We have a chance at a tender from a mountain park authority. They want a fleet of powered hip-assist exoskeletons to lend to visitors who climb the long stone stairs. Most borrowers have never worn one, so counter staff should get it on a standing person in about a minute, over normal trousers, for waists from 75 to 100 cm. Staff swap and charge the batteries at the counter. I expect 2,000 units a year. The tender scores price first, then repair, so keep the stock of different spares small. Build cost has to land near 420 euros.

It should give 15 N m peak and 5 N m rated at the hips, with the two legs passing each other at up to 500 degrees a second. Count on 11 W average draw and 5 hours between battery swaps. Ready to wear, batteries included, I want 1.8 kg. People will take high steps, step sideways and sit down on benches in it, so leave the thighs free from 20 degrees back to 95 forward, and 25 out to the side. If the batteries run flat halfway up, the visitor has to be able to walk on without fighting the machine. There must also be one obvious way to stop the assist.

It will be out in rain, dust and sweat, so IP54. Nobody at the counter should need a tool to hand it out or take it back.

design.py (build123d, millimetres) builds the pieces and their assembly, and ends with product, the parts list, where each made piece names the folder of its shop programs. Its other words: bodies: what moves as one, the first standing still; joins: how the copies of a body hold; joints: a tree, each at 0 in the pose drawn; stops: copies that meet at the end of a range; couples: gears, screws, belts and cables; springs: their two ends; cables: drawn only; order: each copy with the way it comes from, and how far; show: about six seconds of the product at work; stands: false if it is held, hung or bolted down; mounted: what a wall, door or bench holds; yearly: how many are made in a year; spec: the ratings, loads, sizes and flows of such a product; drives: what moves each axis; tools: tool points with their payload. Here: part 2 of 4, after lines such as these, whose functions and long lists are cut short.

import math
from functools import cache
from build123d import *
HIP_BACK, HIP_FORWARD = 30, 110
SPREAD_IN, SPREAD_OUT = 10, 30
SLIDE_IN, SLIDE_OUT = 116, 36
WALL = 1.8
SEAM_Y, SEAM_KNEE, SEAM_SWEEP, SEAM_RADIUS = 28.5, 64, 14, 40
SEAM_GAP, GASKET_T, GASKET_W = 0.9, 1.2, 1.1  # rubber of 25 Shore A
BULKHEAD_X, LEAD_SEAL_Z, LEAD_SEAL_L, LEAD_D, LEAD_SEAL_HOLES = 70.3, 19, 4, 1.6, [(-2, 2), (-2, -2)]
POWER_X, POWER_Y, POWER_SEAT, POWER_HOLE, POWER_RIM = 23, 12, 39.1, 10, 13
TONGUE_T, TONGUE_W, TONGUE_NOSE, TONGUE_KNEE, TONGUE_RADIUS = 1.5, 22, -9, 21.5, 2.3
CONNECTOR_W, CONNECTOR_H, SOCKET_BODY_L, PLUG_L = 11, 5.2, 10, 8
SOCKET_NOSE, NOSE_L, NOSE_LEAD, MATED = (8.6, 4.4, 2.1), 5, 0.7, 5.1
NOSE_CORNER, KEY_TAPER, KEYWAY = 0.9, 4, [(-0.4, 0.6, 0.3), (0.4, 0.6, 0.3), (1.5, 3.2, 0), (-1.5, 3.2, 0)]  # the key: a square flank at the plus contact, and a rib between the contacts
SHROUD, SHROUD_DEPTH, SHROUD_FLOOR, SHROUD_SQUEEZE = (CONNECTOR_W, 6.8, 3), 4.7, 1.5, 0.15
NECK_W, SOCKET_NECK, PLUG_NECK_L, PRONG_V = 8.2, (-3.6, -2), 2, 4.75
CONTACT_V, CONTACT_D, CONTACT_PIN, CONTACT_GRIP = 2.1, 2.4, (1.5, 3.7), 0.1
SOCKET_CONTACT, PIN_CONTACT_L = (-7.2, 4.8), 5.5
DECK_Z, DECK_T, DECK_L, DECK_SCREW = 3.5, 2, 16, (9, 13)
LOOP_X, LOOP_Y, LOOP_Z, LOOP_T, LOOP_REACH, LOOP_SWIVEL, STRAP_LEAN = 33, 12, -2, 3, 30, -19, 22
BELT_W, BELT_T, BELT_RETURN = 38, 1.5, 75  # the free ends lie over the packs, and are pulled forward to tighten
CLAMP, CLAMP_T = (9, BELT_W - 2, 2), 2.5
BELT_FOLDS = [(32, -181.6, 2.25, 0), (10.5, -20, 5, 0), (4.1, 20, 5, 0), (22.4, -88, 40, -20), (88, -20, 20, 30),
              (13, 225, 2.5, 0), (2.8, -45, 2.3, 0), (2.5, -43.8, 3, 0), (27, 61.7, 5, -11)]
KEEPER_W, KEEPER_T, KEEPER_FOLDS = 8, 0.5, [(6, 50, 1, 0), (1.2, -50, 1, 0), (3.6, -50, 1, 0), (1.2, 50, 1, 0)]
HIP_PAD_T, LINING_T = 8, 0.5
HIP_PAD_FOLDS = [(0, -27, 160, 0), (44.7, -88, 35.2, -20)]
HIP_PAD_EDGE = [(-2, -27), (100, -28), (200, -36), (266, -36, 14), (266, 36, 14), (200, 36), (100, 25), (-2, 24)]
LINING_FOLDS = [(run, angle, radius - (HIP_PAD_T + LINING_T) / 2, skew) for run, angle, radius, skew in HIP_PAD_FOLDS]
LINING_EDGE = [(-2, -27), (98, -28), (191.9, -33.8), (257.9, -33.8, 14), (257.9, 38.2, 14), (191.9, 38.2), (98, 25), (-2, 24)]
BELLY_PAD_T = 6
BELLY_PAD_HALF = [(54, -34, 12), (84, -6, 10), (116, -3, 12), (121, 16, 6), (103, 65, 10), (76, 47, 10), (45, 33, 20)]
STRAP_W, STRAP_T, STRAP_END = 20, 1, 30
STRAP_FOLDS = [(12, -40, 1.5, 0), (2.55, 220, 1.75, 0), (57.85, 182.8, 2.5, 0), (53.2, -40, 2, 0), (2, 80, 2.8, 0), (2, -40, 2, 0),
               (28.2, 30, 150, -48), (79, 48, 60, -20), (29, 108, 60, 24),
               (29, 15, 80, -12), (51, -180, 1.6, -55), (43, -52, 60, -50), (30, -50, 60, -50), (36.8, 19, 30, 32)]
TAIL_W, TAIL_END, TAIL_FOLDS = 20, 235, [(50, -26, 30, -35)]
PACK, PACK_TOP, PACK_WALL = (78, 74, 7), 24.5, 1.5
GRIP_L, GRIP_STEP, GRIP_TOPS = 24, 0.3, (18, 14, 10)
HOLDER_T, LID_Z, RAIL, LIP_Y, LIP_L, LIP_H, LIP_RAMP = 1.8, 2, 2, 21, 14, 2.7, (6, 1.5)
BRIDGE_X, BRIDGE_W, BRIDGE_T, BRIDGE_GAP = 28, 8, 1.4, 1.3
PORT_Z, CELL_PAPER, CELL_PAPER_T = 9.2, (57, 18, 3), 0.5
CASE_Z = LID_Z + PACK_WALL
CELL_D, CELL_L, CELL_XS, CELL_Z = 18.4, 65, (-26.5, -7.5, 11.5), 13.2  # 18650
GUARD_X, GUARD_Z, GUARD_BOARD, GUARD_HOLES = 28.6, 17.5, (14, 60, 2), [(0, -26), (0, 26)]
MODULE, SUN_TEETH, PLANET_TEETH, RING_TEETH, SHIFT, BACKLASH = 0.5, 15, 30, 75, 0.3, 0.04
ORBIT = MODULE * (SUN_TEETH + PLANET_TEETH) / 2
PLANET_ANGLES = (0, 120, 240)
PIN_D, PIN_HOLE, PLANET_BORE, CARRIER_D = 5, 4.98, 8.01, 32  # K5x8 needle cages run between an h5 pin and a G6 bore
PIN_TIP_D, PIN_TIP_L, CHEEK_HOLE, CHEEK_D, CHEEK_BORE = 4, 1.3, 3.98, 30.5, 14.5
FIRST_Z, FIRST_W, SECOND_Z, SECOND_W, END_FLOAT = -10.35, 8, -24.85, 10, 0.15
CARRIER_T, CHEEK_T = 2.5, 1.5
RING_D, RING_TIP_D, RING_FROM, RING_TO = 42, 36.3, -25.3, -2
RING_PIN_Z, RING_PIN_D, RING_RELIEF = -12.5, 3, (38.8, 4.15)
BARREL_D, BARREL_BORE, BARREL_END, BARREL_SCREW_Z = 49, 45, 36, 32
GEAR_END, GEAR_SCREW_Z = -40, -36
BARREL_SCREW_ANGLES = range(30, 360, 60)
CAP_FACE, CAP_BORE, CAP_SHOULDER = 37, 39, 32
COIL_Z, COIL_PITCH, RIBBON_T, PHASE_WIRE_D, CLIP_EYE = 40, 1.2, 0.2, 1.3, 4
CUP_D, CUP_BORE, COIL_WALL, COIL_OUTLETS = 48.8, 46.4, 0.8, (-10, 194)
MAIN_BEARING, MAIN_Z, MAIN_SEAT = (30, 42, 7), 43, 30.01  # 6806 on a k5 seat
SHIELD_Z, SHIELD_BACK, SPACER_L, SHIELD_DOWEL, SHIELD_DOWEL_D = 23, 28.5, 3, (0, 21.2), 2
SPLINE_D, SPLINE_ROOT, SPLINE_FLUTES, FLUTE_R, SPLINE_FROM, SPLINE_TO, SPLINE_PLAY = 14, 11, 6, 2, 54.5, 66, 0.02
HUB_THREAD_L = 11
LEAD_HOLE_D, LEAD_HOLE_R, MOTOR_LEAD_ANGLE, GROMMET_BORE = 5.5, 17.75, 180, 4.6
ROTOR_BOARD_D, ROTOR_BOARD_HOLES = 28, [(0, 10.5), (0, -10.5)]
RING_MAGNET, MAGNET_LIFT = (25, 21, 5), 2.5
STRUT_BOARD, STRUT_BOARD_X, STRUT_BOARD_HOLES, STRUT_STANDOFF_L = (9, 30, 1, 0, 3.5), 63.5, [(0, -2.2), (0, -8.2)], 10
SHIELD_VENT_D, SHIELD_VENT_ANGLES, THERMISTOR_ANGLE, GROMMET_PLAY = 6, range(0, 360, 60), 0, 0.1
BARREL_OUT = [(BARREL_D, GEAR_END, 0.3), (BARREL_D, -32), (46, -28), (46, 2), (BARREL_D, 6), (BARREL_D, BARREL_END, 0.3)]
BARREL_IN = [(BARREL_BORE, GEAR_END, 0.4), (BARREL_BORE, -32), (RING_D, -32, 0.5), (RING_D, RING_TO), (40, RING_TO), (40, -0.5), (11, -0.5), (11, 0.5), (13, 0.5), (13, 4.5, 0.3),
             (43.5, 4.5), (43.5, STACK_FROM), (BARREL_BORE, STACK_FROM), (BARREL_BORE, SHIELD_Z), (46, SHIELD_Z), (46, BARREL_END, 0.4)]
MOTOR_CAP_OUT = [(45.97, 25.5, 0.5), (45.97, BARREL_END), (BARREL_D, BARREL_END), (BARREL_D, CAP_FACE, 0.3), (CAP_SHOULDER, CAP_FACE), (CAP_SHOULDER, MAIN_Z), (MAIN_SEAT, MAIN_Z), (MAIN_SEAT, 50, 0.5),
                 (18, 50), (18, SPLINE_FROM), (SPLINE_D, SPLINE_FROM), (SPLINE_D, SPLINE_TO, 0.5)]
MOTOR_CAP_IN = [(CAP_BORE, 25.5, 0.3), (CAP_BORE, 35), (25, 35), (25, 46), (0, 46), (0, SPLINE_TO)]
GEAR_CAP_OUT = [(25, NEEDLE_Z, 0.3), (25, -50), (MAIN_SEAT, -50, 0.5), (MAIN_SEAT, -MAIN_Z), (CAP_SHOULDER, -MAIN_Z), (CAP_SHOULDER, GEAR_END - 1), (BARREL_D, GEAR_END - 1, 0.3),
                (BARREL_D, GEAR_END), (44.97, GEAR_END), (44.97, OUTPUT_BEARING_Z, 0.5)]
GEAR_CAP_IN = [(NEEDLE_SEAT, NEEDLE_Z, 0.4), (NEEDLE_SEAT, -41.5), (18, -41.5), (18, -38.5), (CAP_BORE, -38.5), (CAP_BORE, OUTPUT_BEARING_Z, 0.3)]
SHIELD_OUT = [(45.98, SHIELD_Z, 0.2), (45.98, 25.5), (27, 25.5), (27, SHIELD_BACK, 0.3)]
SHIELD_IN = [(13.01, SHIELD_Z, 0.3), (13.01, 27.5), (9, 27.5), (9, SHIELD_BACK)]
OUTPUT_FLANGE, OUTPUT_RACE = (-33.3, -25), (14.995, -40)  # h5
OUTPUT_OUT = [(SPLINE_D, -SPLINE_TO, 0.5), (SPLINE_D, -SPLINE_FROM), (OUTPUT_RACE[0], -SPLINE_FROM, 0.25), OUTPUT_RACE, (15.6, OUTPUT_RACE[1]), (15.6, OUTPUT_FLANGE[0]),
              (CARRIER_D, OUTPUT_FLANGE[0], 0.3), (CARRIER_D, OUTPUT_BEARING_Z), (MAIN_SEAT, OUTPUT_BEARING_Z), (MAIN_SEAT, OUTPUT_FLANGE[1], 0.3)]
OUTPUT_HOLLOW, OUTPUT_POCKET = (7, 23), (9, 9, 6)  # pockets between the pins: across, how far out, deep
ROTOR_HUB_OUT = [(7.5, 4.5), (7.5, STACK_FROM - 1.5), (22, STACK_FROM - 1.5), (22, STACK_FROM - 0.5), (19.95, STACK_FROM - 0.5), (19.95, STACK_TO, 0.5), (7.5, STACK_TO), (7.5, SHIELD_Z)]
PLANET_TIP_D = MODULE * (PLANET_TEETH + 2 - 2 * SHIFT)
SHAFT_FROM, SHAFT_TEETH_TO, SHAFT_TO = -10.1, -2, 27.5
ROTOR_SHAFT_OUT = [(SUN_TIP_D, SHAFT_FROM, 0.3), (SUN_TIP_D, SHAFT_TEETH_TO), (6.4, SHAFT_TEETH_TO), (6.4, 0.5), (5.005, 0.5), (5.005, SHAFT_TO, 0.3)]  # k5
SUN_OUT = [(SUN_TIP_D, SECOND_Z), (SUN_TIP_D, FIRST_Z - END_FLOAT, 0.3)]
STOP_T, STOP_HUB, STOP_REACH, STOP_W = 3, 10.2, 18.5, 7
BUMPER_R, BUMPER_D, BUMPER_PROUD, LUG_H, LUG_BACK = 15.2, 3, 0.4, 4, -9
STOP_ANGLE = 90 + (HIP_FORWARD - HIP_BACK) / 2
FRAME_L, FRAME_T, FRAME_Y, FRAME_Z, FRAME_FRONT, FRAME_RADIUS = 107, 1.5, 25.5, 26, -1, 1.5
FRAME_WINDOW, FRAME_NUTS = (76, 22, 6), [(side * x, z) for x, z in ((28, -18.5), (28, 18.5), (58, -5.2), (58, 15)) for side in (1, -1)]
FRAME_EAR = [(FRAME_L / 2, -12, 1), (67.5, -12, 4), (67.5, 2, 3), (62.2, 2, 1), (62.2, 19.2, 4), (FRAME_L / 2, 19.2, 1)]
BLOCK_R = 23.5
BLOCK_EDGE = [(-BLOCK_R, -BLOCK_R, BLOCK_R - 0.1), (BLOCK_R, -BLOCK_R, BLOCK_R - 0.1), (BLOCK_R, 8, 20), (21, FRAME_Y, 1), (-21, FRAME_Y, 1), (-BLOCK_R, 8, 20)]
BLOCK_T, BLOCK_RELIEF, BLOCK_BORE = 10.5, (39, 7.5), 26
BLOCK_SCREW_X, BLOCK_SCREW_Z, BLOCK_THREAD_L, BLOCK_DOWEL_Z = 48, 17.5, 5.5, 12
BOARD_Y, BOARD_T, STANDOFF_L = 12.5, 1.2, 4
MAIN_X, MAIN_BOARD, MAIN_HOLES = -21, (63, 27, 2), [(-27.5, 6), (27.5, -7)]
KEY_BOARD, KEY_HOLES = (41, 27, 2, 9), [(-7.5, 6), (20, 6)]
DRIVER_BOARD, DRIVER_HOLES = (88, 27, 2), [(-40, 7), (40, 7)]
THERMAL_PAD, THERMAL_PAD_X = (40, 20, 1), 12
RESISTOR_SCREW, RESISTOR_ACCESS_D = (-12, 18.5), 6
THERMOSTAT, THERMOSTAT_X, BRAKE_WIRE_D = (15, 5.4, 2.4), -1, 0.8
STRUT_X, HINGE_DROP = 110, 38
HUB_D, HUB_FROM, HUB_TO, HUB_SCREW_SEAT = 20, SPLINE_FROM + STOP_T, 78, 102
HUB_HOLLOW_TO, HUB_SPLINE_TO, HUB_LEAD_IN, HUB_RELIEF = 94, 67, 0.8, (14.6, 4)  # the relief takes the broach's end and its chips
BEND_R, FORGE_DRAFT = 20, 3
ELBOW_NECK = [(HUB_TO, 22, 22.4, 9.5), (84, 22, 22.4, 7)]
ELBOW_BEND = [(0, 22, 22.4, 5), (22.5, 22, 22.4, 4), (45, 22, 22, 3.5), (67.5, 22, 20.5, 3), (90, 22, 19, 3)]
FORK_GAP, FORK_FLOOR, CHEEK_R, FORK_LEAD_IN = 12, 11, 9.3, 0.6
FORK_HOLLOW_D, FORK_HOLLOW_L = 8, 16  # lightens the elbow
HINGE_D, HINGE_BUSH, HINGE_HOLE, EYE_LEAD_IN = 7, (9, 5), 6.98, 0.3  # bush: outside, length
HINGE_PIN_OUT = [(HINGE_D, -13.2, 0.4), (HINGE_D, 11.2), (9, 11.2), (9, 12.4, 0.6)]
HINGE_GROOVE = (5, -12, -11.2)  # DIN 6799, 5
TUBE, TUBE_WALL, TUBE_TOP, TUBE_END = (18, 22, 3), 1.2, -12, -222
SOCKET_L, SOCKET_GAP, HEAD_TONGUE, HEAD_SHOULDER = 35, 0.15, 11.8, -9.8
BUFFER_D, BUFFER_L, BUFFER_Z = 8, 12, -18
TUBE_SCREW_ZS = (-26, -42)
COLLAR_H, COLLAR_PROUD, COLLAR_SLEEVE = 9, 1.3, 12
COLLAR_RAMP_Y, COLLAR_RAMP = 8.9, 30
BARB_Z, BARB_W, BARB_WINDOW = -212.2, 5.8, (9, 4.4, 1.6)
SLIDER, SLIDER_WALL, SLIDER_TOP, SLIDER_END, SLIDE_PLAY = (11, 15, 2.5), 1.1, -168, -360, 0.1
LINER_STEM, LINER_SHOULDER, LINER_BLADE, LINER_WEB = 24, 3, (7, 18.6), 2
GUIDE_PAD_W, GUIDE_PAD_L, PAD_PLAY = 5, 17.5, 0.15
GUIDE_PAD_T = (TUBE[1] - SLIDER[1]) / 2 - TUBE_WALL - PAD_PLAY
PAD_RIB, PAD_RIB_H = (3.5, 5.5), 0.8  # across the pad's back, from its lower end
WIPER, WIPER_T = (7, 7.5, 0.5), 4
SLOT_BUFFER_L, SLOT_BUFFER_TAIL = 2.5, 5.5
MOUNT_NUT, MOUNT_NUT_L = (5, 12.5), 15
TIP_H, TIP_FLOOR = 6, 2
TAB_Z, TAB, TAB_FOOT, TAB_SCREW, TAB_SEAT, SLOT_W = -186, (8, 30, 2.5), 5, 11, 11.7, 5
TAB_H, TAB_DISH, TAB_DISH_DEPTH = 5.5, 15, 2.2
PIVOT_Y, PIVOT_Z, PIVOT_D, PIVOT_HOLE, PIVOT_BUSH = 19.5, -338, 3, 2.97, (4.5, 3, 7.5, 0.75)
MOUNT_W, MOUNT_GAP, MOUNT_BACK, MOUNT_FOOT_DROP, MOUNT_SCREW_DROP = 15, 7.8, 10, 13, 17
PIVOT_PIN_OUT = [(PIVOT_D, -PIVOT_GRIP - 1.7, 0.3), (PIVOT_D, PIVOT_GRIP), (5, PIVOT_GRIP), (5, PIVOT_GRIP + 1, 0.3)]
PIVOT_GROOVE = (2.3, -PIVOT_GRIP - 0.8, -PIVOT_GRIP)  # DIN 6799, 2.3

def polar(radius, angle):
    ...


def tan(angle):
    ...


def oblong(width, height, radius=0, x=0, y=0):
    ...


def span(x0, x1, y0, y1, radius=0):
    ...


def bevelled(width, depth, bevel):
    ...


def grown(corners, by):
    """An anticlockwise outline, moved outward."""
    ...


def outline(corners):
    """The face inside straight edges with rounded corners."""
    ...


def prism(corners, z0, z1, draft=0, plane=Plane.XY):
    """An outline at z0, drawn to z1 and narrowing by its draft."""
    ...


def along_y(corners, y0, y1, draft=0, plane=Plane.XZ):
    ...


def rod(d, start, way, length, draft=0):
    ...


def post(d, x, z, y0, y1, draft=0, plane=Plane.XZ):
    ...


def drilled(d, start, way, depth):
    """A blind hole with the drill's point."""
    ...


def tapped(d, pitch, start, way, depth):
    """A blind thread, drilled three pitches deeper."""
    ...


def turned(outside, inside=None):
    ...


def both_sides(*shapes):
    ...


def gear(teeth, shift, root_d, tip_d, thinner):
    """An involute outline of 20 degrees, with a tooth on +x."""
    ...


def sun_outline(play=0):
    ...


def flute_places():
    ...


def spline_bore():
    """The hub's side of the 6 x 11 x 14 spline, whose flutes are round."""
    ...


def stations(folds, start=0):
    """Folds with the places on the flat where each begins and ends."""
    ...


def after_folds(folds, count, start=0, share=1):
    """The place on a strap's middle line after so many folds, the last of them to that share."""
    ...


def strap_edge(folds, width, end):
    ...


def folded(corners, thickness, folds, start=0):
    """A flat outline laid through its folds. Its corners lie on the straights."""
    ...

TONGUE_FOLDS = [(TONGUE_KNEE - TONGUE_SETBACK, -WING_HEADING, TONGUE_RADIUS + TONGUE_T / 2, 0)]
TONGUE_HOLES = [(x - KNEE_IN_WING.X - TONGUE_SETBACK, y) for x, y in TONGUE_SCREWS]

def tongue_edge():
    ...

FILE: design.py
def make_tongue():
    with BuildPart() as tongue:
        add(folded(tongue_edge(), TONGUE_T, TONGUE_FOLDS))
        with Locations(after_folds(TONGUE_FOLDS, 1)), Locations(*TONGUE_HOLES):
            Cylinder(1.25, 2 * TONGUE_T, mode=Mode.SUBTRACT)
    return tongue.part


def make_belt_clamp():
    with BuildPart() as clamp:
        with BuildSketch():
            RectangleRounded(*CLAMP)
            with Locations((0, DECK_SCREW[1]), (0, -DECK_SCREW[1])):
                Circle(1.25, mode=Mode.SUBTRACT)
        extrude(amount=CLAMP_T)
    return clamp.part


def make_strap_loop():
    w = STRAP_W / 2 + 4
    with BuildPart() as loop:
        extrude(outline([(-6, -5, 4), (6, -5, 4), (6, 15, 2), (w, 19, 4), (w, LOOP_REACH + 1.5, 3), (-w, LOOP_REACH + 1.5, 3), (-w, 19, 4), (-6, 15, 2)]), LOOP_T)
        with BuildSketch():
            Circle(1.6)
            with Locations((0, LOOP_REACH - 4)):
                RectangleRounded(STRAP_W + 2, 5, 1)
        extrude(amount=LOOP_T, mode=Mode.SUBTRACT)
        with Locations((0, LOOP_REACH, LOOP_T / 2)):
            Cylinder(STRAP_FOLDS[2][2] - STRAP_T / 2, STRAP_W + 2.4, rotation=(0, 90, 0))
    return loop.part


BELT_START = DECK_SCREW[0] - CLAMP[0] / 2
BELT_HOLES = [(DECK_SCREW[0] - BELT_START, side * DECK_SCREW[1]) for side in (1, -1)]


@cache
def make_left_belt():
    """Its end is hemmed round the steel clamp and bar-tacked, so that the pull is not on the holes"""
    with BuildPart() as belt:
        add(folded(strap_edge(BELT_FOLDS, BELT_W, BELT_RETURN), BELT_T, BELT_FOLDS))
        with Locations(after_folds(BELT_FOLDS, 1)), Locations(*BELT_HOLES):
            Cylinder(1.7, 2 * BELT_T, mode=Mode.SUBTRACT)
    return belt.part


def mirrored(part):
    with BuildPart() as other:
        mirror(part, Plane.XZ)
    return other.part


def make_right_belt():
    return mirrored(make_left_belt())


@cache
def make_left_hip_pad():
    with BuildPart() as pad:
        add(folded(HIP_PAD_EDGE, HIP_PAD_T, HIP_PAD_FOLDS))
    return pad.part


def make_right_hip_pad():
    return mirrored(make_left_hip_pad())


@cache
def make_left_lining():
    with BuildPart() as lining:
        add(folded(LINING_EDGE, LINING_T, LINING_FOLDS))
    return lining.part


def make_right_lining():
    return mirrored(make_left_lining())


@cache
def make_left_shoulder_strap():
    with BuildPart() as strap:
        add(folded(strap_edge(STRAP_FOLDS, STRAP_W, STRAP_END), STRAP_T, STRAP_FOLDS))
    return strap.part


def make_right_shoulder_strap():
    return mirrored(make_left_shoulder_strap())


def make_lead_keeper():
    """Sewn tight over a pack's leads, it takes the pull of the plug."""
    with BuildPart() as keeper:
        add(folded(strap_edge(KEEPER_FOLDS, KEEPER_W, KEEPER_FOLDS[0][0]), KEEPER_T, KEEPER_FOLDS))
    return keeper.part


def make_belt_tail():
    with BuildPart() as tail:
        add(folded(strap_edge(TAIL_FOLDS, TAIL_W, TAIL_END), STRAP_T, TAIL_FOLDS))
    return tail.part


BELLY_PAD_BEHIND = SEAM_GAP + WALL + BELLY_PAD_T / 2
BELLY_PAD_FLAT = SEAM_KNEE - SEAM_RADIUS * tan(SEAM_SWEEP / 2)
BELLY_PAD_FOLDS = [(run, -SEAM_SWEEP, SEAM_RADIUS - BELLY_PAD_BEHIND, 0) for run in (0, 2 * BELLY_PAD_FLAT)]
BELLY_PAD_START = -stations(BELLY_PAD_FOLDS)[-1][1] / 2
BELLY_PAD_EDGE = BELLY_PAD_HALF + [(-x, y, r) for x, y, r in BELLY_PAD_HALF[::-1]]


def make_belly_pad():
    with BuildPart() as pad:
        add(folded(BELLY_PAD_EDGE, BELLY_PAD_T, BELLY_PAD_FOLDS, BELLY_PAD_START))
    return pad.part


# Battery packs


def lip_windows():
    """The openings under the holder's four lips, each ramped at its upper end."""
    x, (run, rise), under, end = PACK[0] / 2, LIP_RAMP, CASE_Z + 0.2, LIP_L / 2 + 0.5
    side = [(-end - 0.1, 0), (end + 0.1, 0), (end, under + rise), (end - run, under), (-end, under)]
    return [Pos(0, b * LIP_Y, 0) * prism(side, a * (x - 1), a * (x + RAIL + 0.3), plane=Plane.YZ) & prism(oblong(2 * (x + RAIL + 0.3), 100), 0, 10, 1) for a in (1, -1) for b in (1, -1)]


def bridge_windows():
    """The openings over the two bridges, and the belt's way under them."""
    return [prism(oblong(BRIDGE_W + 2, BELT_W + 1.2, 0, side * BRIDGE_X), HOLDER_T, -BRIDGE_GAP, 1) for side in (1, -1)]


def make_pack_holder():
    """Two bridges pinch the belt, and slide along it. The pack slides down under four lips onto two ledges, and a sprung tongue latches over its lid"""
    x, y = PACK[0] / 2, PACK[1] / 2
    edge = [(x + 4.5, -y - 2.5, 5), (x + 4.5, 30, 1.5), (20.5, 30, 1), (20.5, 16, 1.2), (18, 16, 1.2), (18, y + 5, 4)]
    with BuildPart() as holder:
        extrude(outline(edge + [(-a, b, r) for a, b, r in edge[::-1]]), HOLDER_T)
        add([prism(span(a * (x + 0.4), a * (x + 4.2), b * LIP_Y - LIP_L / 2, b * LIP_Y + LIP_L / 2), HOLDER_T, CASE_Z + LIP_H, 1) for a in (1, -1) for b in (1, -1)])
        add(both_sides(prism(span(GRIP_L / 2 + 1, 30, -y - 2.1, -y - 0.1), HOLDER_T, CASE_Z + 1, 1)))
        add(prism([(y + 0.2, HOLDER_T), (y + 4, HOLDER_T), (y + 0.8, LID_Z + 1.1), (y + 0.2, LID_Z + 1.1)], -6, 6, plane=Plane.YZ))
        add([prism(oblong(BRIDGE_W, BELT_W + 4.6, 1, side * BRIDGE_X), 0, -BRIDGE_GAP - BRIDGE_T, 1) for side in (1, -1)])
        add(lip_windows() + bridge_windows(), mode=Mode.SUBTRACT)
        add(prism(span(-17, 17, -31, 6, 4), 0, HOLDER_T), mode=Mode.SUBTRACT)
    return holder.part


def make_pack_lid():
    with BuildPart() as lid:
        add(prism(oblong(PACK[0] + 2 * RAIL, *PACK[1:]), LID_Z, CASE_Z))
        add([prism(oblong(50, 1, 0, 0, side * (PACK[1] / 2 - PACK_WALL - 0.65)), CASE_Z, CASE_Z + 1.2) for side in (1, -1)])
        add([prism(oblong(1, 16, 0, a * (PACK[0] / 2 - PACK_WALL - 0.65), b * LIP_Y), CASE_Z, CASE_Z + 1.2) for a in (1, -1) for b in (1, -1)])
        add(prism(oblong(PACK_WALL, NECK_W - 0.3, 0, (PACK[0] - PACK_WALL) / 2), CASE_Z, PORT_Z - CONNECTOR_H / 2 + SHROUD_SQUEEZE, 1))  # shuts the notch under the socket
    return lid.part


def pack_body(depth):
    body = prism(grown(oblong(*PACK), -depth), CASE_Z, PACK_TOP - depth, 1)
    return body.fillet(4 - depth, body.edges().group_by(Axis.Z)[-1])


def socket_notch():
    return prism(oblong(8, NECK_W - 0.2, 0, PACK[0] / 2), CASE_Z, PORT_Z + CONNECTOR_H / 2 - SHROUD_SQUEEZE, 1)


def make_pack_case():
    cells = [rod(CELL_D + 0.3, (x, -40, CELL_Z), (0, 1, 0), 80) for x in CELL_XS]
    cradles = [prism(span(-PACK[0] / 2, 20, y - 0.6, y + 0.6), PACK_TOP, CELL_Z + 4, 0.5).cut(*cells) for y in (-20, 20)]
    bosses = [rod(4.8, (GUARD_X + x, y, GUARD_Z), (0, 0, 1), 7, -1) for x, y in GUARD_HOLES]
    with BuildPart() as case:
        add(pack_body(0))
        add([prism(oblong(GRIP_L, PACK[1] + 2 * k * GRIP_STEP), CASE_Z, top, 1) for k, top in enumerate(GRIP_TOPS, 1)])  # a stepped grip on the upper and the lower edge
        add(pack_body(PACK_WALL).cut(*cradles, *bosses), mode=Mode.SUBTRACT)
        add([rod(1.75, (GUARD_X + x, y, GUARD_Z), (0, 0, 1), 5.9) for x, y in GUARD_HOLES], mode=Mode.SUBTRACT)
        add(socket_notch(), mode=Mode.SUBTRACT)
    return case.part


def make_cell_insulator():
    """Fish paper over the cells' ends and tabs, under the leads"""
    with BuildPart() as paper:
        extrude(outline(oblong(*CELL_PAPER)), CELL_PAPER_T)
    return paper.part


# Battery connectors: x along the contacts


def along_x(corners, x0, x1, draft=0):
    return prism(corners, x0, x1, draft, Plane.YZ)


def contact_holes(front, floor, back):
    """Each grips its contact, and seals on the lead behind it."""
    return [rod(d - CONTACT_GRIP, (front, side * CONTACT_V, 0), (back - front, 0, 0), abs(end - front)) for side in (1, -1) for d, end in ((CONTACT_D, floor), (LEAD_D, back))]


def neck_cuts(x0, x1):
    return [prism(span(x0, x1, side * NECK_W / 2, side * CONNECTOR_W), -CONNECTOR_H, CONNECTOR_H) for side in (1, -1)]


def keyed(width, height, radius):
    """A connector's section: round at the minus contact, square at the plus."""
    return [(x, y, r if x < 0 else r - SOCKET_NOSE[2] + NOSE_CORNER) for x, y, r in oblong(width, height, radius)]


def socket_hollows():
    return [along_x(KEYWAY, 0, NOSE_L), *contact_holes(NOSE_L, SOCKET_CONTACT[0], -SOCKET_BODY_L)]


def make_wing_socket():
    """The live end of a lead. The tongue's prongs run in its flanks; their barbs, or the pack's wall, hold its neck."""
    with BuildPart() as socket:
        add(along_x(keyed(*SOCKET_NOSE), 0, NOSE_L))
        chamfer(socket.edges().group_by(Axis.X)[-1], NOSE_LEAD)
        add(along_x(oblong(CONNECTOR_W, CONNECTOR_H, 0.8), 0, -SOCKET_BODY_L))
        add([along_x(span(side * PRONG_V, side * CONNECTOR_W, -TONGUE_T / 2, TONGUE_T / 2), 0, -SOCKET_BODY_L) for side in (1, -1)], mode=Mode.SUBTRACT)
        add(neck_cuts(*SOCKET_NECK) + socket_hollows(), mode=Mode.SUBTRACT)
    return socket.part


def plug_hollows():
    bore, lip = grown(keyed(*SOCKET_NOSE), -SHROUD_SQUEEZE), NOSE_LEAD - SHROUD_DEPTH
    mouth = along_x(bore, 0, lip) + along_x(grown(bore, NOSE_LEAD), -SHROUD_DEPTH, lip, 45)
    return [mouth - along_x(grown(KEYWAY, SHROUD_SQUEEZE), 0, -SHROUD_DEPTH, KEY_TAPER), *contact_holes(0, PIN_CONTACT_L, PLUG_L)]


def make_pod_plug():
    """Its shroud finds the socket's nose before the pins meet. Turned over, its rib butts on the nose with the pins 1.2 short of the contacts."""
    with BuildPart() as plug:
        add(along_x(keyed(*SHROUD), -SHROUD_DEPTH, SHROUD_FLOOR))
        add(along_x(oblong(CONNECTOR_W, CONNECTOR_H, 2.4), SHROUD_FLOOR, PLUG_L))
        add(neck_cuts(SHROUD_FLOOR, SHROUD_FLOOR + PLUG_NECK_L) + plug_hollows(), mode=Mode.SUBTRACT)
    return plug.part


# Drive


def radial(angle, z, radius):
    """A place on a cylinder about z, its own z pointing outward."""
    return Rot(0, 0, angle) * Pos(radius, 0, z) * Rot(0, 90, 0)


def barrel_screw_places(side):
    return [radial(angle, BARREL_SCREW_Z if side > 0 else GEAR_SCREW_Z, BARREL_D / 2) for angle in BARREL_SCREW_ANGLES]


def ring_pin_holes(d):
    return [radial(angle, RING_PIN_Z, RING_D / 2) * rod(d, (0, 0, -4), (0, 0, 1), 8) for angle in PLANET_ANGLES]


def make_barrel():
    with BuildPart() as barrel:
        revolve(turned(BARREL_OUT, BARREL_IN), Axis.Z)
        with Locations(*barrel_screw_places(1), *barrel_screw_places(-1)):
            CounterSinkHole(1.1, 2.25, 4, 90)
        add(ring_pin_holes(RING_PIN_D), mode=Mode.SUBTRACT)
    return barrel.part


def spline_flutes(side):
    return [rod(2 * FLUTE_R, (x, y, side * SPLINE_FROM), (0, 0, side), SPLINE_TO - SPLINE_FROM) for x, y in flute_places()]


def make_motor_cap():
    """Closes the motor's end of the barrel and carries the left elbow."""
    with BuildPart() as cap:
        revolve(turned(MOTOR_CAP_OUT, MOTOR_CAP_IN), Axis.Z)
        add([*spline_flutes(1), tapped(5, 0.8, (0, 0, SPLINE_TO), (0, 0, -1), HUB_THREAD_L)], mode=Mode.SUBTRACT)
        add([place * rod(2, (0, 0, 0), (0, 0, -1), 6) for place in barrel_screw_places(1)], mode=Mode.SUBTRACT)
        add(radial(MOTOR_LEAD_ANGLE, COIL_Z, 0) * rod(LEAD_HOLE_D, (0, 0, 0), (0, 0, 1), CAP_SHOULDER), mode=Mode.SUBTRACT)
        add(drilled(SHIELD_DOWEL_D + 0.1, (*SHIELD_DOWEL, MOTOR_CAP_OUT[0][1]), (0, 0, 1), 3), mode=Mode.SUBTRACT)
    return cap.part


def make_gear_cap():
    with BuildPart() as cap:
        revolve(turned(GEAR_CAP_OUT, GEAR_CAP_IN), Axis.Z)
        add([place * rod(2, (0, 0, 0), (0, 0, -1), 6) for place in barrel_screw_places(-1)], mode=Mode.SUBTRACT)
    return cap.part


def make_end_shield():
    with BuildPart() as shield:
        revolve(turned(SHIELD_OUT, SHIELD_IN), Axis.Z)
        with BuildSketch():
            with Locations(*(polar(LEAD_HOLE_R, a) for a in SHIELD_VENT_ANGLES)):
                Circle(SHIELD_VENT_D / 2)
            with Locations(*ROTOR_BOARD_HOLES):
                Circle(1)
            with Locations(SHIELD_DOWEL):
                Circle(SHIELD_DOWEL_D / 2)
        extrude(amount=SHIELD_BACK, mode=Mode.SUBTRACT)
    return shield.part


def make_rotor_shaft():
    """Its end is the first sun."""
    with BuildPart() as shaft:
        extrude(Pos(0, 0, SHAFT_FROM) * sun_outline(), SHAFT_TO - SHAFT_FROM, (0, 0, 1))
        revolve(turned(ROTOR_SHAFT_OUT), Axis.Z, mode=Mode.INTERSECT)
    return shaft.part


def make_rotor_hub():
    with BuildPart() as hub:
        revolve(turned(ROTOR_HUB_OUT, [(PIN_HOLE, ROTOR_HUB_OUT[0][1]), (PIN_HOLE, SHIELD_Z)]), Axis.Z)
    return hub.part


def make_second_sun():
    with BuildPart() as sun:
        extrude(Pos(0, 0, SECOND_Z) * sun_outline(), -SECOND_Z, (0, 0, 1))
        revolve(turned(SUN_OUT), Axis.Z, mode=Mode.INTERSECT)
    return sun.part


def planet(width):
    with BuildPart() as wheel:
        extrude(gear(PLANET_TEETH, -SHIFT, PLANET_TIP_D - 4.5 * MODULE, PLANET_TIP_D, BACKLASH), width, (0, 0, 1))
        Hole(PLANET_BORE / 2)
    return wheel.part


def make_first_planet():
    return planet(FIRST_W)


def make_second_planet():
    return planet(SECOND_W)


def ring_teeth():
    return Rot(0, 0, 180 / RING_TEETH) * gear(RING_TEETH, -SHIFT, RING_TIP_D, MODULE * (RING_TEETH + 2.5 - 2 * SHIFT), -BACKLASH)


RING_OUT = [(RING_D - 0.03, RING_FROM), (RING_D - 0.03, RING_TO, 0.4)]


def make_ring_gear():
    with BuildPart() as ring:
        revolve(turned(RING_OUT), Axis.Z)
        with Locations((0, 0, RING_PIN_Z)):
            Cylinder(RING_RELIEF[0] / 2, RING_RELIEF[1], mode=Mode.SUBTRACT)
        add(ring_pin_holes(RING_PIN_D + 0.02), mode=Mode.SUBTRACT)
        extrude(ring_teeth(), -RING_FROM, (0, 0, -1), mode=Mode.SUBTRACT)
    return ring.part


def pin_places():
    return [polar(ORBIT, angle) for angle in PLANET_ANGLES]


def pin_disc(outside, hole):
    with BuildSketch() as disc:
        Circle(outside / 2)
        with Locations(*pin_places()):
            Circle(hole / 2, mode=Mode.SUBTRACT)
    return disc.sketch


def planet_pin_profile(seat, width):
    """Pressed flush with the carrier's back; its step stops the cheek, and so sets the planet's end float."""
    step = seat + width + 2 * END_FLOAT
    return [(PIN_D, 0, 0.3), (PIN_D, step), (PIN_TIP_D, step), (PIN_TIP_D, step + PIN_TIP_L, 0.3)]


FIRST_PIN_OUT, SECOND_PIN_OUT = planet_pin_profile(CARRIER_T, FIRST_W), planet_pin_profile(OUTPUT_FLANGE[1] - OUTPUT_FLANGE[0], SECOND_W)


def make_first_planet_pin():
    return round_part(FIRST_PIN_OUT)


def make_second_planet_pin():
    return round_part(SECOND_PIN_OUT)


def make_carrier():
    """The second sun's teeth are its spline."""
    with BuildPart() as carrier:
        extrude(pin_disc(CARRIER_D, PIN_HOLE), CARRIER_T)
        extrude(sun_outline(SPLINE_PLAY), CARRIER_T, (0, 0, 1), mode=Mode.SUBTRACT)
    return carrier.part


def make_carrier_cheek():
    """The two bronze cheeks are also the thrust faces that the first stage floats between."""
    with BuildPart() as cheek:
        extrude(pin_disc(CHEEK_D, CHEEK_HOLE), CHEEK_T)
        Hole(CHEEK_BORE / 2)
    return cheek.part


def groove_ring(d, z0, z1):
    return turned([(d + 8, z0), (d + 8, z1)], [(d, z0), (d, z1)])


def make_output_shaft():
    """Its flange is the second carrier, and keeps the second sun in its spline; its own spline carries the right elbow."""
    across, out, deep = OUTPUT_POCKET
    with BuildPart() as shaft:
        revolve(turned(OUTPUT_OUT), Axis.Z)
        add([rod(across, (*polar(out, angle + 60), OUTPUT_FLANGE[1]), (0, 0, -1), deep) for angle in PLANET_ANGLES], mode=Mode.SUBTRACT)
        add([*spline_flutes(-1), tapped(5, 0.8, (0, 0, -SPLINE_TO), (0, 0, 1), HUB_THREAD_L)], mode=Mode.SUBTRACT)
        add(drilled(OUTPUT_HOLLOW[0], (0, 0, OUTPUT_FLANGE[1]), (0, 0, -1), OUTPUT_HOLLOW[1]), mode=Mode.SUBTRACT)
        add([rod(PIN_HOLE, (x, y, OUTPUT_FLANGE[0]), (0, 0, 1), 10) for x, y in pin_places()], mode=Mode.SUBTRACT)
    return shaft.part


def stop_edge():
    half = [(-STOP_HUB, -STOP_HUB, 10), (STOP_HUB, -STOP_HUB, 5), (STOP_HUB, -STOP_W / 2, 1.5), (STOP_REACH, -STOP_W / 2, 0.5)]
    return [(*tuple(Vector(x, y).rotate(Axis.Z, STOP_ANGLE))[:2], r) for x, y, r in half + [(x, -y, r) for x, y, r in half[::-1]]]

def make_stop_arm():
    with BuildPart() as arm:
        extrude(outline(stop_edge()), STOP_T)
        extrude(spline_bore(), STOP_T, mode=Mode.SUBTRACT)
    return arm.part


def make_magnet_holder():
    """Fits round the stop arm's hub, and keeps the ring magnet off the steel."""
    seat = RING_MAGNET[0] + 0.1
    with BuildPart() as holder:
        revolve(turned([(BLOCK_BORE - 1.2, -2), (BLOCK_BORE - 1.2, 0.6), (seat + 1.6, 0.6), (seat + 1.6, MAGNET_LIFT + 1)],
                       [(HUB_D + 0.7, -2), (HUB_D + 0.7, MAGNET_LIFT), (seat, MAGNET_LIFT), (seat, MAGNET_LIFT + 1)]), Axis.Z)
        add([prism(span(0, STOP_REACH, -STOP_HUB - 0.05, STOP_HUB + 0.05), -2, 0), prism(span(4.5, STOP_REACH, -STOP_REACH, STOP_REACH), -2, 0)], mode=Mode.SUBTRACT)
    return holder.part


def make_cable_guide():
    """The turning half of the ribbons' cassette: a flange and a hub, slit right through, so that it slides on past them where they come out of the cap."""
    hub, height = CAP_SHOULDER + 0.1 + 2 * COIL_WALL, MAIN_Z - CAP_FACE - 0.3
    with BuildPart() as guide:
        revolve(turned([(CUP_BORE - 0.6, 0), (CUP_BORE - 0.6, COIL_WALL), (hub + 0.1, COIL_WALL), (hub, height)], [(CAP_SHOULDER + 0.1, 0, 0.3), (CAP_SHOULDER + 0.22, height)]), Axis.Z)
        add(prism(span(0, CUP_BORE, -LEAD_HOLE_D / 2, LEAD_HOLE_D / 2), height, 0, 1), mode=Mode.SUBTRACT)
    return guide.part


def make_coil_cup():
    """The standing half of the cassette, piloted on the bearing block. The ribbons open against its wall, and are potted in its two outlets."""
    rim = CAP_FACE + 0.3 - MAIN_Z
    with BuildPart() as cup:
        revolve(turned([(CUP_D - 0.14, rim), (CUP_D, -COIL_WALL / 2), (CUP_D, 1.2)], [(CUP_BORE + 0.1, rim, 0.3), (CUP_BORE, -COIL_WALL), (CAP_SHOULDER + 2.4, -COIL_WALL), (CAP_SHOULDER + 2.4, 0),
                                                                                       (2 * BLOCK_R + 0.1, 0), (2 * BLOCK_R + 0.1, 1.2)]), Axis.Z)
        add(prism(span(-CUP_D, CUP_D, 0, CUP_D), 0, 2), mode=Mode.SUBTRACT)
        add([Rot(0, 0, angle) * prism(span(0, CUP_D, -2, 2), rim, -COIL_WALL, 1) for angle in COIL_OUTLETS], mode=Mode.SUBTRACT)
    return cup.part


def beside_arm(along, gap):
    """A point off the stop arm's flank, with the arm at the end of its swing."""
    return tuple(Vector(along, -STOP_W / 2 - gap).rotate(Axis.Z, 90 - (HIP_FORWARD + HIP_BACK) / 2))[:2]


LUG_HALF = [(beside_arm(20, BUMPER_PROUD)[0], LUG_BACK, 4), (*beside_arm(20, BUMPER_PROUD), 0.5), (*beside_arm(10, BUMPER_PROUD), 6)]
LUG_EDGE = LUG_HALF + [(-x, y, r) for x, y, r in LUG_HALF[::-1]]
BUMPERS = [(side * x, y) for x, y in [beside_arm(BUMPER_R, BUMPER_D / 2)] for side in (-1, 1)]


def make_bearing_block():
    """Its two lugs end a strut's swing: first the rubber cord in each gives, then the arm lies on metal."""
    _, seat_d, seat_w = MAIN_BEARING
    z = BLOCK_SCREW_X - MAIN_Z
    with BuildPart() as block:
        extrude(outline(BLOCK_EDGE), BLOCK_T)
        extrude(outline(LUG_EDGE), BLOCK_T + LUG_H)
        revolve(turned([(seat_d + 0.8, 0), (seat_d, 0.4), (seat_d, seat_w), (BLOCK_RELIEF[0], seat_w), BLOCK_RELIEF, (BLOCK_BORE, BLOCK_RELIEF[1]), (BLOCK_BORE, BLOCK_T + LUG_H)]), Axis.Z, mode=Mode.SUBTRACT)
        add([rod(BUMPER_D + 0.1, (x, y, BLOCK_T), (0, 0, 1), LUG_H) for x, y in BUMPERS], mode=Mode.SUBTRACT)
        add(both_sides(tapped(3, 0.5, (BLOCK_SCREW_Z, FRAME_Y, z), (0, -1, 0), BLOCK_THREAD_L)), mode=Mode.SUBTRACT)
        add(rod(2.98, (BLOCK_DOWEL_Z, FRAME_Y, z), (0, -1, 0), 3.5) + drilled(2.8, (BLOCK_DOWEL_Z, FRAME_Y, z), (0, -1, 0), 4), mode=Mode.SUBTRACT)
    return block.part


def make_bumper():
    return round_part([(BUMPER_D, 0), (BUMPER_D, LUG_H)])


BOARD_Z = FRAME_Z + STANDOFF_L
MAIN_PLACE, KEY_PLACE, DRIVER_PLACE = Pos(MAIN_X, BOARD_Y, BOARD_Z), Pos(POWER_X, BOARD_Y, BOARD_Z), Pos(0, BOARD_Y, -BOARD_Z) * Rot(180, 0, 0)
BOARD_SEATS = [place * Pos(*hole) for place, holes in ((MAIN_PLACE, MAIN_HOLES), (KEY_PLACE, KEY_HOLES), (DRIVER_PLACE, DRIVER_HOLES)) for hole in holes]
RESISTOR_PLACE, THERMOSTAT_PLACE = Pos(*RESISTOR_SCREW, -FRAME_Z) * Rot(0, 0, 180), Pos(THERMOSTAT_X, RESISTOR_SCREW[1], -FRAME_Z)
BLOCK_SCREWS = [(a * BLOCK_SCREW_X, b * BLOCK_SCREW_Z) for a in (1, -1) for b in (1, -1)]
BLOCK_DOWELS = [(side * BLOCK_SCREW_X, -side * BLOCK_DOWEL_Z) for side in (1, -1)]
STRUT_STANDOFFS = [(side * STRUT_BOARD_X + x, z) for side in (1, -1) for x, z in STRUT_BOARD_HOLES]
FRAME_HOLES = ((3.6, BLOCK_SCREWS), (4.2, FRAME_NUTS + STRUT_STANDOFFS))
RESISTOR_HOLES = ((4.2, -1), (RESISTOR_ACCESS_D, 1))  # for its nut in the lower flange, and for the driver in the upper
FRAME_CUTOUTS = [oblong(*FRAME_WINDOW), *(oblong(3.7, 3.1, 1.5, *place) for place in BLOCK_DOWELS)]  # the slots let each block settle against its bearing


def frame_edge(height):
    half = [(FRAME_L / 2, -height, 0), *FRAME_EAR, (FRAME_L / 2, height, 0)]
    return half + [(-x, z, r) for x, z, r in half[::-1]]


def make_frame():
    """A channel that ties the bearing blocks together, carries the boards and spreads the heat of bridge and brake resistor. Its ears take the struts' reaction out to the shell screws."""
    y, z, t, r = FRAME_Y, FRAME_Z, FRAME_T, FRAME_RADIUS
    half = [(y + t, z + t, r + t), (FRAME_FRONT, z + t, 0), (FRAME_FRONT, z, 0), (y, z, r)]
    with BuildPart() as frame:
        extrude(Plane.YZ * outline(half + [(a, -b, c) for a, b, c in half[::-1]]), FRAME_L / 2, both=True)
        add(along_y(frame_edge(z - r), y, y + t))
        with BuildSketch(Plane.XZ):
            add([outline(corners) for corners in FRAME_CUTOUTS])
            for d, places in FRAME_HOLES:
                with Locations(*places):
                    Circle(d / 2)
        extrude(amount=-y - t, mode=Mode.SUBTRACT)
        add([seat * rod(4.2, (0, 0, 0), (0, 0, -1), STANDOFF_L) for seat in BOARD_SEATS], mode=Mode.SUBTRACT)
        add([rod(d, (*RESISTOR_SCREW, 0), (0, 0, side), z + t) for d, side in RESISTOR_HOLES], mode=Mode.SUBTRACT)
    return frame.part


def board(face, holes, hole_d, thickness=BOARD_T):
    with BuildPart() as laminate:
        extrude(face, thickness)
        with Locations(*holes):
            Hole(hole_d / 2)
    return laminate.part


def make_main_board():
    return board(outline(oblong(*MAIN_BOARD)), MAIN_HOLES, 2.7)


def make_key_board():
    return board(outline(oblong(*KEY_BOARD)), KEY_HOLES, 2.7)


def make_driver_board():
    return board(outline(oblong(*DRIVER_BOARD)), DRIVER_HOLES, 2.7)


def make_rotor_encoder_board():
    return board(Face(Wire.make_circle(ROTOR_BOARD_D / 2)), ROTOR_BOARD_HOLES, 2.2, 1)


def make_strut_encoder_board():
    return board(outline(oblong(*STRUT_BOARD)), STRUT_BOARD_HOLES, 2.7)


def make_protection_board():
    return board(outline(oblong(*GUARD_BOARD)), GUARD_HOLES, 2.4)


def make_thermal_pad():
    with BuildPart() as pad:
        extrude(outline(oblong(*THERMAL_PAD)), 3)
    return pad.part


# Struts


def elbow_section(plane, depth, width, radius):
    """Across the elbow, with the forging's draft to both sides of its middle."""
    a, b = width / 2 - depth / 2 * tan(FORGE_DRAFT), depth / 2
    return plane * outline([(0, -width / 2), (b, -a, radius), (b, a, radius), (0, width / 2), (-b, a, radius), (-b, -a, radius)])


@cache
def elbow_body():
    """The elbow as forged, without its hub."""
    centre = Vector(STRUT_X - BEND_R, 0, -BEND_R)
    sections = [elbow_section(Plane((x, 0, 0), (0, 1, 0), (1, 0, 0)), *size) for x, *size in ELBOW_NECK]
    for angle, *size in ELBOW_BEND:
        up, out = polar(1, angle)
        sections.append(elbow_section(Plane(centre + Vector(out, 0, up) * BEND_R, (0, 1, 0), (up, 0, -out)), *size))
    cheek = span(STRUT_X - 10, STRUT_X + 10, -HINGE_DROP - CHEEK_R, 0, CHEEK_R)
    with BuildPart() as body:
        extrude(sections[-1], HINGE_DROP, (0, 0, -1))
        add(along_y(cheek, 0, 12, FORGE_DRAFT) + along_y(cheek, 0, -12, FORGE_DRAFT), mode=Mode.INTERSECT)
        loft(sections)
    return body.part


def eye(d, x, z, depth):
    """A hole from front to rear, with a lead-in at both ends."""
    mouth = [(d + 2 * (EYE_LEAD_IN + 0.5), depth / 2 + 0.5), (d, depth / 2 - EYE_LEAD_IN)]
    return Pos(x, 0, z) * Rot(90, 0, 0) * Solid.revolve(turned([(across, -y) for across, y in mouth] + mouth[::-1]), 360, Axis.Z)


def make_elbow():
    tip = -HINGE_DROP - CHEEK_R
    with BuildPart() as elbow:
        add(elbow_body())
        revolve(Rot(0, 90, 0) * turned([(HUB_D, HUB_FROM, 0.8), (HUB_D, HUB_TO)]), Axis.X)
        add(drilled(SPLINE_ROOT, (HUB_FROM, 0, 0), (1, 0, 0), HUB_HOLLOW_TO - HUB_FROM), mode=Mode.SUBTRACT)
        extrude(Rot(0, 90, 0) * spline_bore(), HUB_SPLINE_TO, mode=Mode.SUBTRACT)
        add([rod(HUB_RELIEF[0], (HUB_SPLINE_TO, 0, 0), (1, 0, 0), HUB_RELIEF[1]), rod(SPLINE_ROOT + 2 * HUB_LEAD_IN, (HUB_FROM, 0, 0), (1, 0, 0), 2, 45)], mode=Mode.SUBTRACT)
        add([rod(5.5, (HUB_FROM, 0, 0), (1, 0, 0), 50), rod(9, (HUB_SCREW_SEAT, 0, 0), (1, 0, 0), 20)], mode=Mode.SUBTRACT)  # the hub screw's way in
        add(prism(oblong(30, FORK_GAP, 0, STRUT_X), FORK_FLOOR - HINGE_DROP, -2 * HINGE_DROP), mode=Mode.SUBTRACT)
        add(prism(oblong(30, FORK_GAP + 2 * FORK_LEAD_IN, 0, STRUT_X), tip, tip + 1, 45), mode=Mode.SUBTRACT)
        add(drilled(FORK_HOLLOW_D, (STRUT_X, 0, FORK_FLOOR - HINGE_DROP), (0, 0, 1), FORK_HOLLOW_L), mode=Mode.SUBTRACT)
        add(eye(HINGE_BUSH[0], STRUT_X, -HINGE_DROP, TUBE[1]), mode=Mode.SUBTRACT)
    return elbow.part


def head_crown():
    """The hinge tongue's outline: its two slopes meet the fork's floor at the ends of the range."""
    x = TUBE[0] / 2

    def height(at, lean):
        return (FORK_FLOOR - at * math.sin(math.radians(lean))) / math.cos(math.radians(lean))

    peak = polar(FORK_FLOOR / math.cos(math.radians((SPREAD_OUT + SPREAD_IN) / 2)), 90 - (SPREAD_OUT - SPREAD_IN) / 2)
    return [(-x, HEAD_SHOULDER), (x, HEAD_SHOULDER), (x, height(x, SPREAD_OUT)), (*peak, FORK_FLOOR + 2), (-x, height(x, SPREAD_IN))]


TUBE_BORE = grown(bevelled(*TUBE), -TUBE_WALL)
SLIDER_BORE = grown(bevelled(*SLIDER), -SLIDER_WALL)
HEAD_SPIGOT = grown(TUBE_BORE, -SOCKET_GAP)
SLOT_ENDS = TAB_Z + TAB_SCREW + TAB_FOOT / 2 + SLIDE_IN + 3, TAB_Z + TAB_SCREW - TAB_FOOT / 2 - SLIDE_OUT - SLOT_BUFFER_L
LINER_TOP = BUFFER_Z - BUFFER_D / 2 - SLIDE_IN
# Four pads take the thigh's push: the liner's run in the tube, and the slider runs between the collar's, whose backs lie on the tube's wall
LINER_PAD_Z, COLLAR_PAD_Z = LINER_TOP - 1.5 - GUIDE_PAD_L, TUBE_END - PAD_RIB[1]
LINER_PADS = [Rot(0, 0, turn) * Pos(0, TUBE_WALL + PAD_PLAY - TUBE[1] / 2, LINER_PAD_Z) for turn in (180, 0)]
COLLAR_PADS = [Rot(0, 0, turn) * Pos(0, SLIDER[1] / 2 + PAD_PLAY, COLLAR_PAD_Z) for turn in (0, 180)]
WIPER_BACK = TUBE[0] / 2 - TUBE_WALL + PAD_RIB_H


def make_strut_head():
    """The liner runs up into the slot in its spigot."""
    with BuildPart() as head:
        extrude(Plane.XZ * outline(head_crown()), HEAD_TONGUE / 2, both=True)
        add(prism(bevelled(*TUBE), TUBE_TOP, HEAD_SHOULDER))
        add(prism(HEAD_SPIGOT, TUBE_TOP - SOCKET_L, TUBE_TOP))
        chamfer(head.edges().group_by(Axis.Z)[0], 0.4)
        add([along_y(span(-BUFFER_D / 2, BUFFER_D / 2, TUBE_TOP - SOCKET_L, BUFFER_Z), -12, 12), post(BUFFER_D, 0, BUFFER_Z, -12, 12)], mode=Mode.SUBTRACT)
        add([rod(2.5, (-10, 0, z), (1, 0, 0), 20) for z in TUBE_SCREW_ZS], mode=Mode.SUBTRACT)  # tapped from both sides, for either leg
        add(eye(HINGE_HOLE, 0, 0, HEAD_TONGUE), mode=Mode.SUBTRACT)
    return head.part


def make_buffer():
    """Rubber cord that ends the telescope's inward stroke"""
    return round_part([(BUFFER_D, 0), (BUFFER_D, BUFFER_L)])


def make_slot_buffer():
    """Ends the outward stroke under the thumb tab's foot. It fills the slot's end, and its tail hooks behind the tube's wall"""
    w, end, inside = SLOT_W / 2, SLOT_ENDS[1], SLIDER[0] / 2 + 0.4
    top = [(w, end + SLOT_BUFFER_L), (-w, end + SLOT_BUFFER_L)]
    with BuildPart() as buffer:
        add(along_x([(-w, end, w), (w, end, w), *top], inside, TUBE[0] / 2 + 0.4, 0.5))
        add(along_x([(-w, end - SLOT_BUFFER_TAIL, 0.5), (w, end - SLOT_BUFFER_TAIL, 0.5), *top], inside, TUBE[0] / 2 - TUBE_WALL, 0.5))
    return buffer.part


def pad_block(z0, z1, y0, y1, draft=0):
    return along_y(span(-GUIDE_PAD_W / 2, GUIDE_PAD_W / 2, z0, z1), y0, y1, draft)


def make_guide_pad():
    """Runs dry on the anodising, at 0.4 MPa and 0.17 m/s in a stride. The rib on its back keeps it in place"""
    with BuildPart() as pad:
        add(pad_block(0, GUIDE_PAD_L, 0, GUIDE_PAD_T, 0.5))
        add(pad_block(*PAD_RIB, 0, GUIDE_PAD_T + PAD_RIB_H, 0.5))
    return pad.part


def make_strut_tube():
    with BuildPart() as tube:
        add(prism(bevelled(*TUBE), TUBE_END, TUBE_TOP))
        add(prism(TUBE_BORE, TUBE_END, TUBE_TOP), mode=Mode.SUBTRACT)
        with BuildSketch(Plane.YZ):
            with Locations((0, sum(SLOT_ENDS) / 2)):
                SlotOverall(SLOT_ENDS[0] - SLOT_ENDS[1], SLOT_W, rotation=90)
            with Locations(*((0, z) for z in TUBE_SCREW_ZS)):
                Circle(1.35)
        extrude(amount=TUBE[0], mode=Mode.SUBTRACT)
        add(along_x(oblong(*BARB_WINDOW, 0, BARB_Z), 0, -TUBE[0]), mode=Mode.SUBTRACT)
    return tube.part


def collar_bore():
    """The slider's way, the pads' pockets, the wiper's, which runs on as a slit for the thumb tab, and the room round the barb's arm."""
    top, arm = TUBE_END + COLLAR_SLEEVE, [(-3, 4.2), (-10, 4.2), (-10, BARB_W / 2 + 0.2), (-6.6, BARB_W / 2 + 0.2)]
    depth = TUBE[1] - 2 * TUBE_WALL
    slit = prism(arm + [(x, -y) for x, y in arm[::-1]], top, TUBE_END, 0.6)
    pockets = [prism(oblong(GUIDE_PAD_W, depth), COLLAR_PAD_Z, top, -0.5), prism(oblong(GUIDE_PAD_W + 0.1, depth + 2 * PAD_RIB_H), COLLAR_PAD_Z + PAD_RIB[0], top, -0.5),
               prism(span(0, WIPER_BACK, -WIPER[0] / 2, WIPER[0] / 2), TUBE_END - WIPER[1], top, -0.5)]
    return prism(grown(bevelled(SLIDER[0], SLIDER[1] + 2 * PAD_PLAY + 0.4, SLIDER[2]), SLIDE_PLAY + 0.18), top, TUBE_END - COLLAR_H, 0.5).fuse(*pockets, slit)


def make_collar():
    """The slider's lower guide. Its slit sleeve snaps into the tube, whose end shuts in the pads' ribs and the wiper."""
    side, foot = TUBE_WALL - TUBE[0] / 2, TUBE_END - COLLAR_H
    coring = prism(grown(TUBE_BORE, 0.4), foot, TUBE_END - 3, 0.5) - prism(grown(TUBE_BORE, -0.75), TUBE_END - 3, foot, 0.5)
    solid = [prism(corners, foot, TUBE_END, -0.5) for corners in (oblong(GUIDE_PAD_W + 3, 40), oblong(20, WIPER[0] + 2.4, 0, 10), span(-20, 20, COLLAR_RAMP_Y - 1, 20))]
    with BuildPart() as collar:
        add(prism(grown(bevelled(*TUBE), COLLAR_PROUD), TUBE_END, foot, 2))
        fillet(collar.edges().group_by(Axis.Z)[0], 1.2)
        split(bisect_by=Plane((0, COLLAR_RAMP_Y, foot), z_dir=(0, -1, tan(COLLAR_RAMP))))  # turns a finger aside from the rising cuff mount
        add(prism(grown(TUBE_BORE, -0.03), TUBE_END, TUBE_END + COLLAR_SLEEVE, 0.5))
        add(along_y([(side + 0.5, BARB_Z - 2), (side - 0.7, BARB_Z - 2), (side - 0.7, BARB_Z - 1.2), (side + 0.5, BARB_Z + 2)], -BARB_W / 2, BARB_W / 2))
        add(collar_bore(), mode=Mode.SUBTRACT)
        add([*coring.cut(*solid).solids(), *both_sides(prism(span(4.2, 5.4, COLLAR_RAMP_Y + 0.4, 20), foot, TUBE_END - 3, 0.5))], mode=Mode.SUBTRACT)  # cored from below
    return collar.part


def make_wiper():
    """A felt in the collar's side that keeps the slider from rattling and dropping"""
    with BuildPart() as wiper:
        extrude(outline(oblong(*WIPER)), WIPER_T)
    return wiper.part


def make_slider():
    with BuildPart() as slider:
        add(prism(bevelled(*SLIDER), SLIDER_END, SLIDER_TOP))
        add(prism(SLIDER_BORE, SLIDER_END, SLIDER_TOP), mode=Mode.SUBTRACT)
        add(rod(2.3, (0, 0, TAB_Z + TAB_SCREW), (1, 0, 0), 10), mode=Mode.SUBTRACT)
        add(post(3.2, 0, PIVOT_Z - MOUNT_SCREW_DROP, 0, 10), mode=Mode.SUBTRACT)
    return slider.part


MOUNT_NUT_Y, MOUNT_NUT_Z = (SLIDER[1] - MOUNT_NUT[1]) / 2 - SLIDER_WALL, SLIDER_END - TIP_H + TIP_FLOOR
MOUNT_NUT_HOLE = PIVOT_Z - MOUNT_SCREW_DROP - MOUNT_NUT_Z


def make_mount_nut():
    """Stands on the floor of the slider's tip, and spans the slider's bore"""
    with BuildPart() as nut:
        extrude(outline(oblong(*MOUNT_NUT)), MOUNT_NUT_L)
        add(post(3, 0, MOUNT_NUT_HOLE, -10, 10), mode=Mode.SUBTRACT)
    return nut.part


def liner_pockets():
    return [place * (pad_block(0, GUIDE_PAD_L + 0.1, GUIDE_PAD_T, -30) + pad_block(PAD_RIB[0] - 0.1, PAD_RIB[1] + 0.1, GUIDE_PAD_T + PAD_RIB_H + 0.1, 0)) for place in LINER_PADS]


def make_liner():
    """The slider's upper guide. Its stem fills the slider's bore and takes the tab's screw; its blade carries two pads far up the tube"""
    def slab(width, depth, z0, z1):
        return Solid.fuse(*both_sides(along_x(span(-depth / 2, depth / 2, z0, z1, 0.6), 0, width / 2, 0.5)))

    blade, screw = SLIDER_TOP + LINER_SHOULDER, TAB_Z + TAB_SCREW
    hollows = [span(-6.8, 6.8, blade, LINER_PAD_Z - 2, 1), span(-5, 5, LINER_PAD_Z, LINER_TOP - 2, 1),
               span(-3, 3, screw + 2.8, SLIDER_TOP - 1, 1), span(-3, 3, SLIDER_TOP - LINER_STEM + 2, screw - 2.8, 1)]
    with BuildPart() as liner:
        add(slab(SLIDER[0], SLIDER[1] - 2 * SLIDER_WALL, SLIDER_TOP - LINER_STEM, blade - 1) & prism(grown(SLIDER_BORE, -0.03), SLIDER_END, blade))
        add(slab(TUBE[0], LINER_BLADE[1] + 0.2, SLIDER_TOP - 0.02, blade) & prism(grown(bevelled(TUBE[0], TUBE[1] - 0.5, TUBE[2]), -TUBE_WALL - SLIDE_PLAY), SLIDER_END, LINER_TOP))
        add(slab(*LINER_BLADE, blade - 1, LINER_TOP))
        add(both_sides(*(along_x(hollow, LINER_WEB / 2, 4.4, -1) for hollow in hollows)), mode=Mode.SUBTRACT)
        add([*liner_pockets(), rod(1.75, (-10, 0, screw), (1, 0, 0), 20)], mode=Mode.SUBTRACT)
    return liner.part


def tip_hollow():
    return prism(oblong(MOUNT_NUT[0] + 0.06, MOUNT_NUT[1] + 2 * MOUNT_NUT_Y + 0.06), MOUNT_NUT_Z, SLIDER_END + 2.5, -0.5)


def make_slider_tip():
    with BuildPart() as tip:
        add(prism(grown(bevelled(*SLIDER), 0.3), SLIDER_END, SLIDER_END - TIP_H, 2))
        fillet(tip.edges().group_by(Axis.Z)[0], 1.2)
        add(prism(grown(SLIDER_BORE, -0.05), SLIDER_END, SLIDER_END + 2.5, 1))
        add(tip_hollow(), mode=Mode.SUBTRACT)
    return tip.part


TAB_UNDER = TUBE[0] / 2 + COLLAR_PROUD + 0.2


def tab_hollow():
    ends = ((TAB_SCREW - TAB_FOOT / 2 - 1, TAB_H - TAB_DISH_DEPTH), (-TAB_DISH / 2 - 1.5, TAB_H))
    return Solid.fuse(*(prism(span(-1.8, 1.8, 2.2 - TAB[1] / 2, end, 1), TAB_UNDER, TAB_UNDER + height - 1.7, 1) for end, height in ends))


def make_thumb_tab():
    """Dished between two raised ends, it runs the strut in and out; its foot in the tube's slot keeps the slider from dropping out."""
    w, low, high, top = SLOT_W / 2 - 0.15, TAB_SCREW - TAB_FOOT / 2, TAB_SCREW + TAB_FOOT / 2, TAB_UNDER + TAB_H
    dish = [(TAB_DISH / 2 - TAB_DISH_DEPTH, top - TAB_DISH_DEPTH, 4), (TAB_DISH / 2 + 1, top + 1, 0)]
    with BuildPart() as tab:
        add(prism(oblong(*TAB), TAB_UNDER, top, 3))
        fillet(tab.edges().group_by(Axis.Z)[-1], 0.6)
        extrude(Plane.YZ * outline(dish + [(-y, z, r) for y, z, r in dish[::-1]]), TAB[0], both=True, mode=Mode.SUBTRACT)
        add(prism(span(-w, w, low, high, 0.6), TAB_UNDER, SLIDER[0] / 2, 0.5))
        add([tab_hollow(), rod(2.3, (0, TAB_SCREW, 0), (0, 0, 1), TAB_SEAT), rod(4.5, (0, TAB_SCREW, TAB_SEAT), (0, 0, 1), 5, -1)], mode=Mode.SUBTRACT)
    return tab.part


def make_hinge_pin():
    with BuildPart() as pin:
        revolve(turned(HINGE_PIN_OUT), Axis.Z)
        revolve(groove_ring(*HINGE_GROOVE), Axis.Z, mode=Mode.SUBTRACT)
    return pin.part


# Cuffs


def make_pivot_pin():
    with BuildPart() as pin:
        revolve(turned(PIVOT_PIN_OUT), Axis.Z)
        revolve(groove_ring(*PIVOT_GROOVE), Axis.Z, mode=Mode.SUBTRACT)
    return pin.part


MOUNT_FRONT = SLIDER[1] / 2 - 2
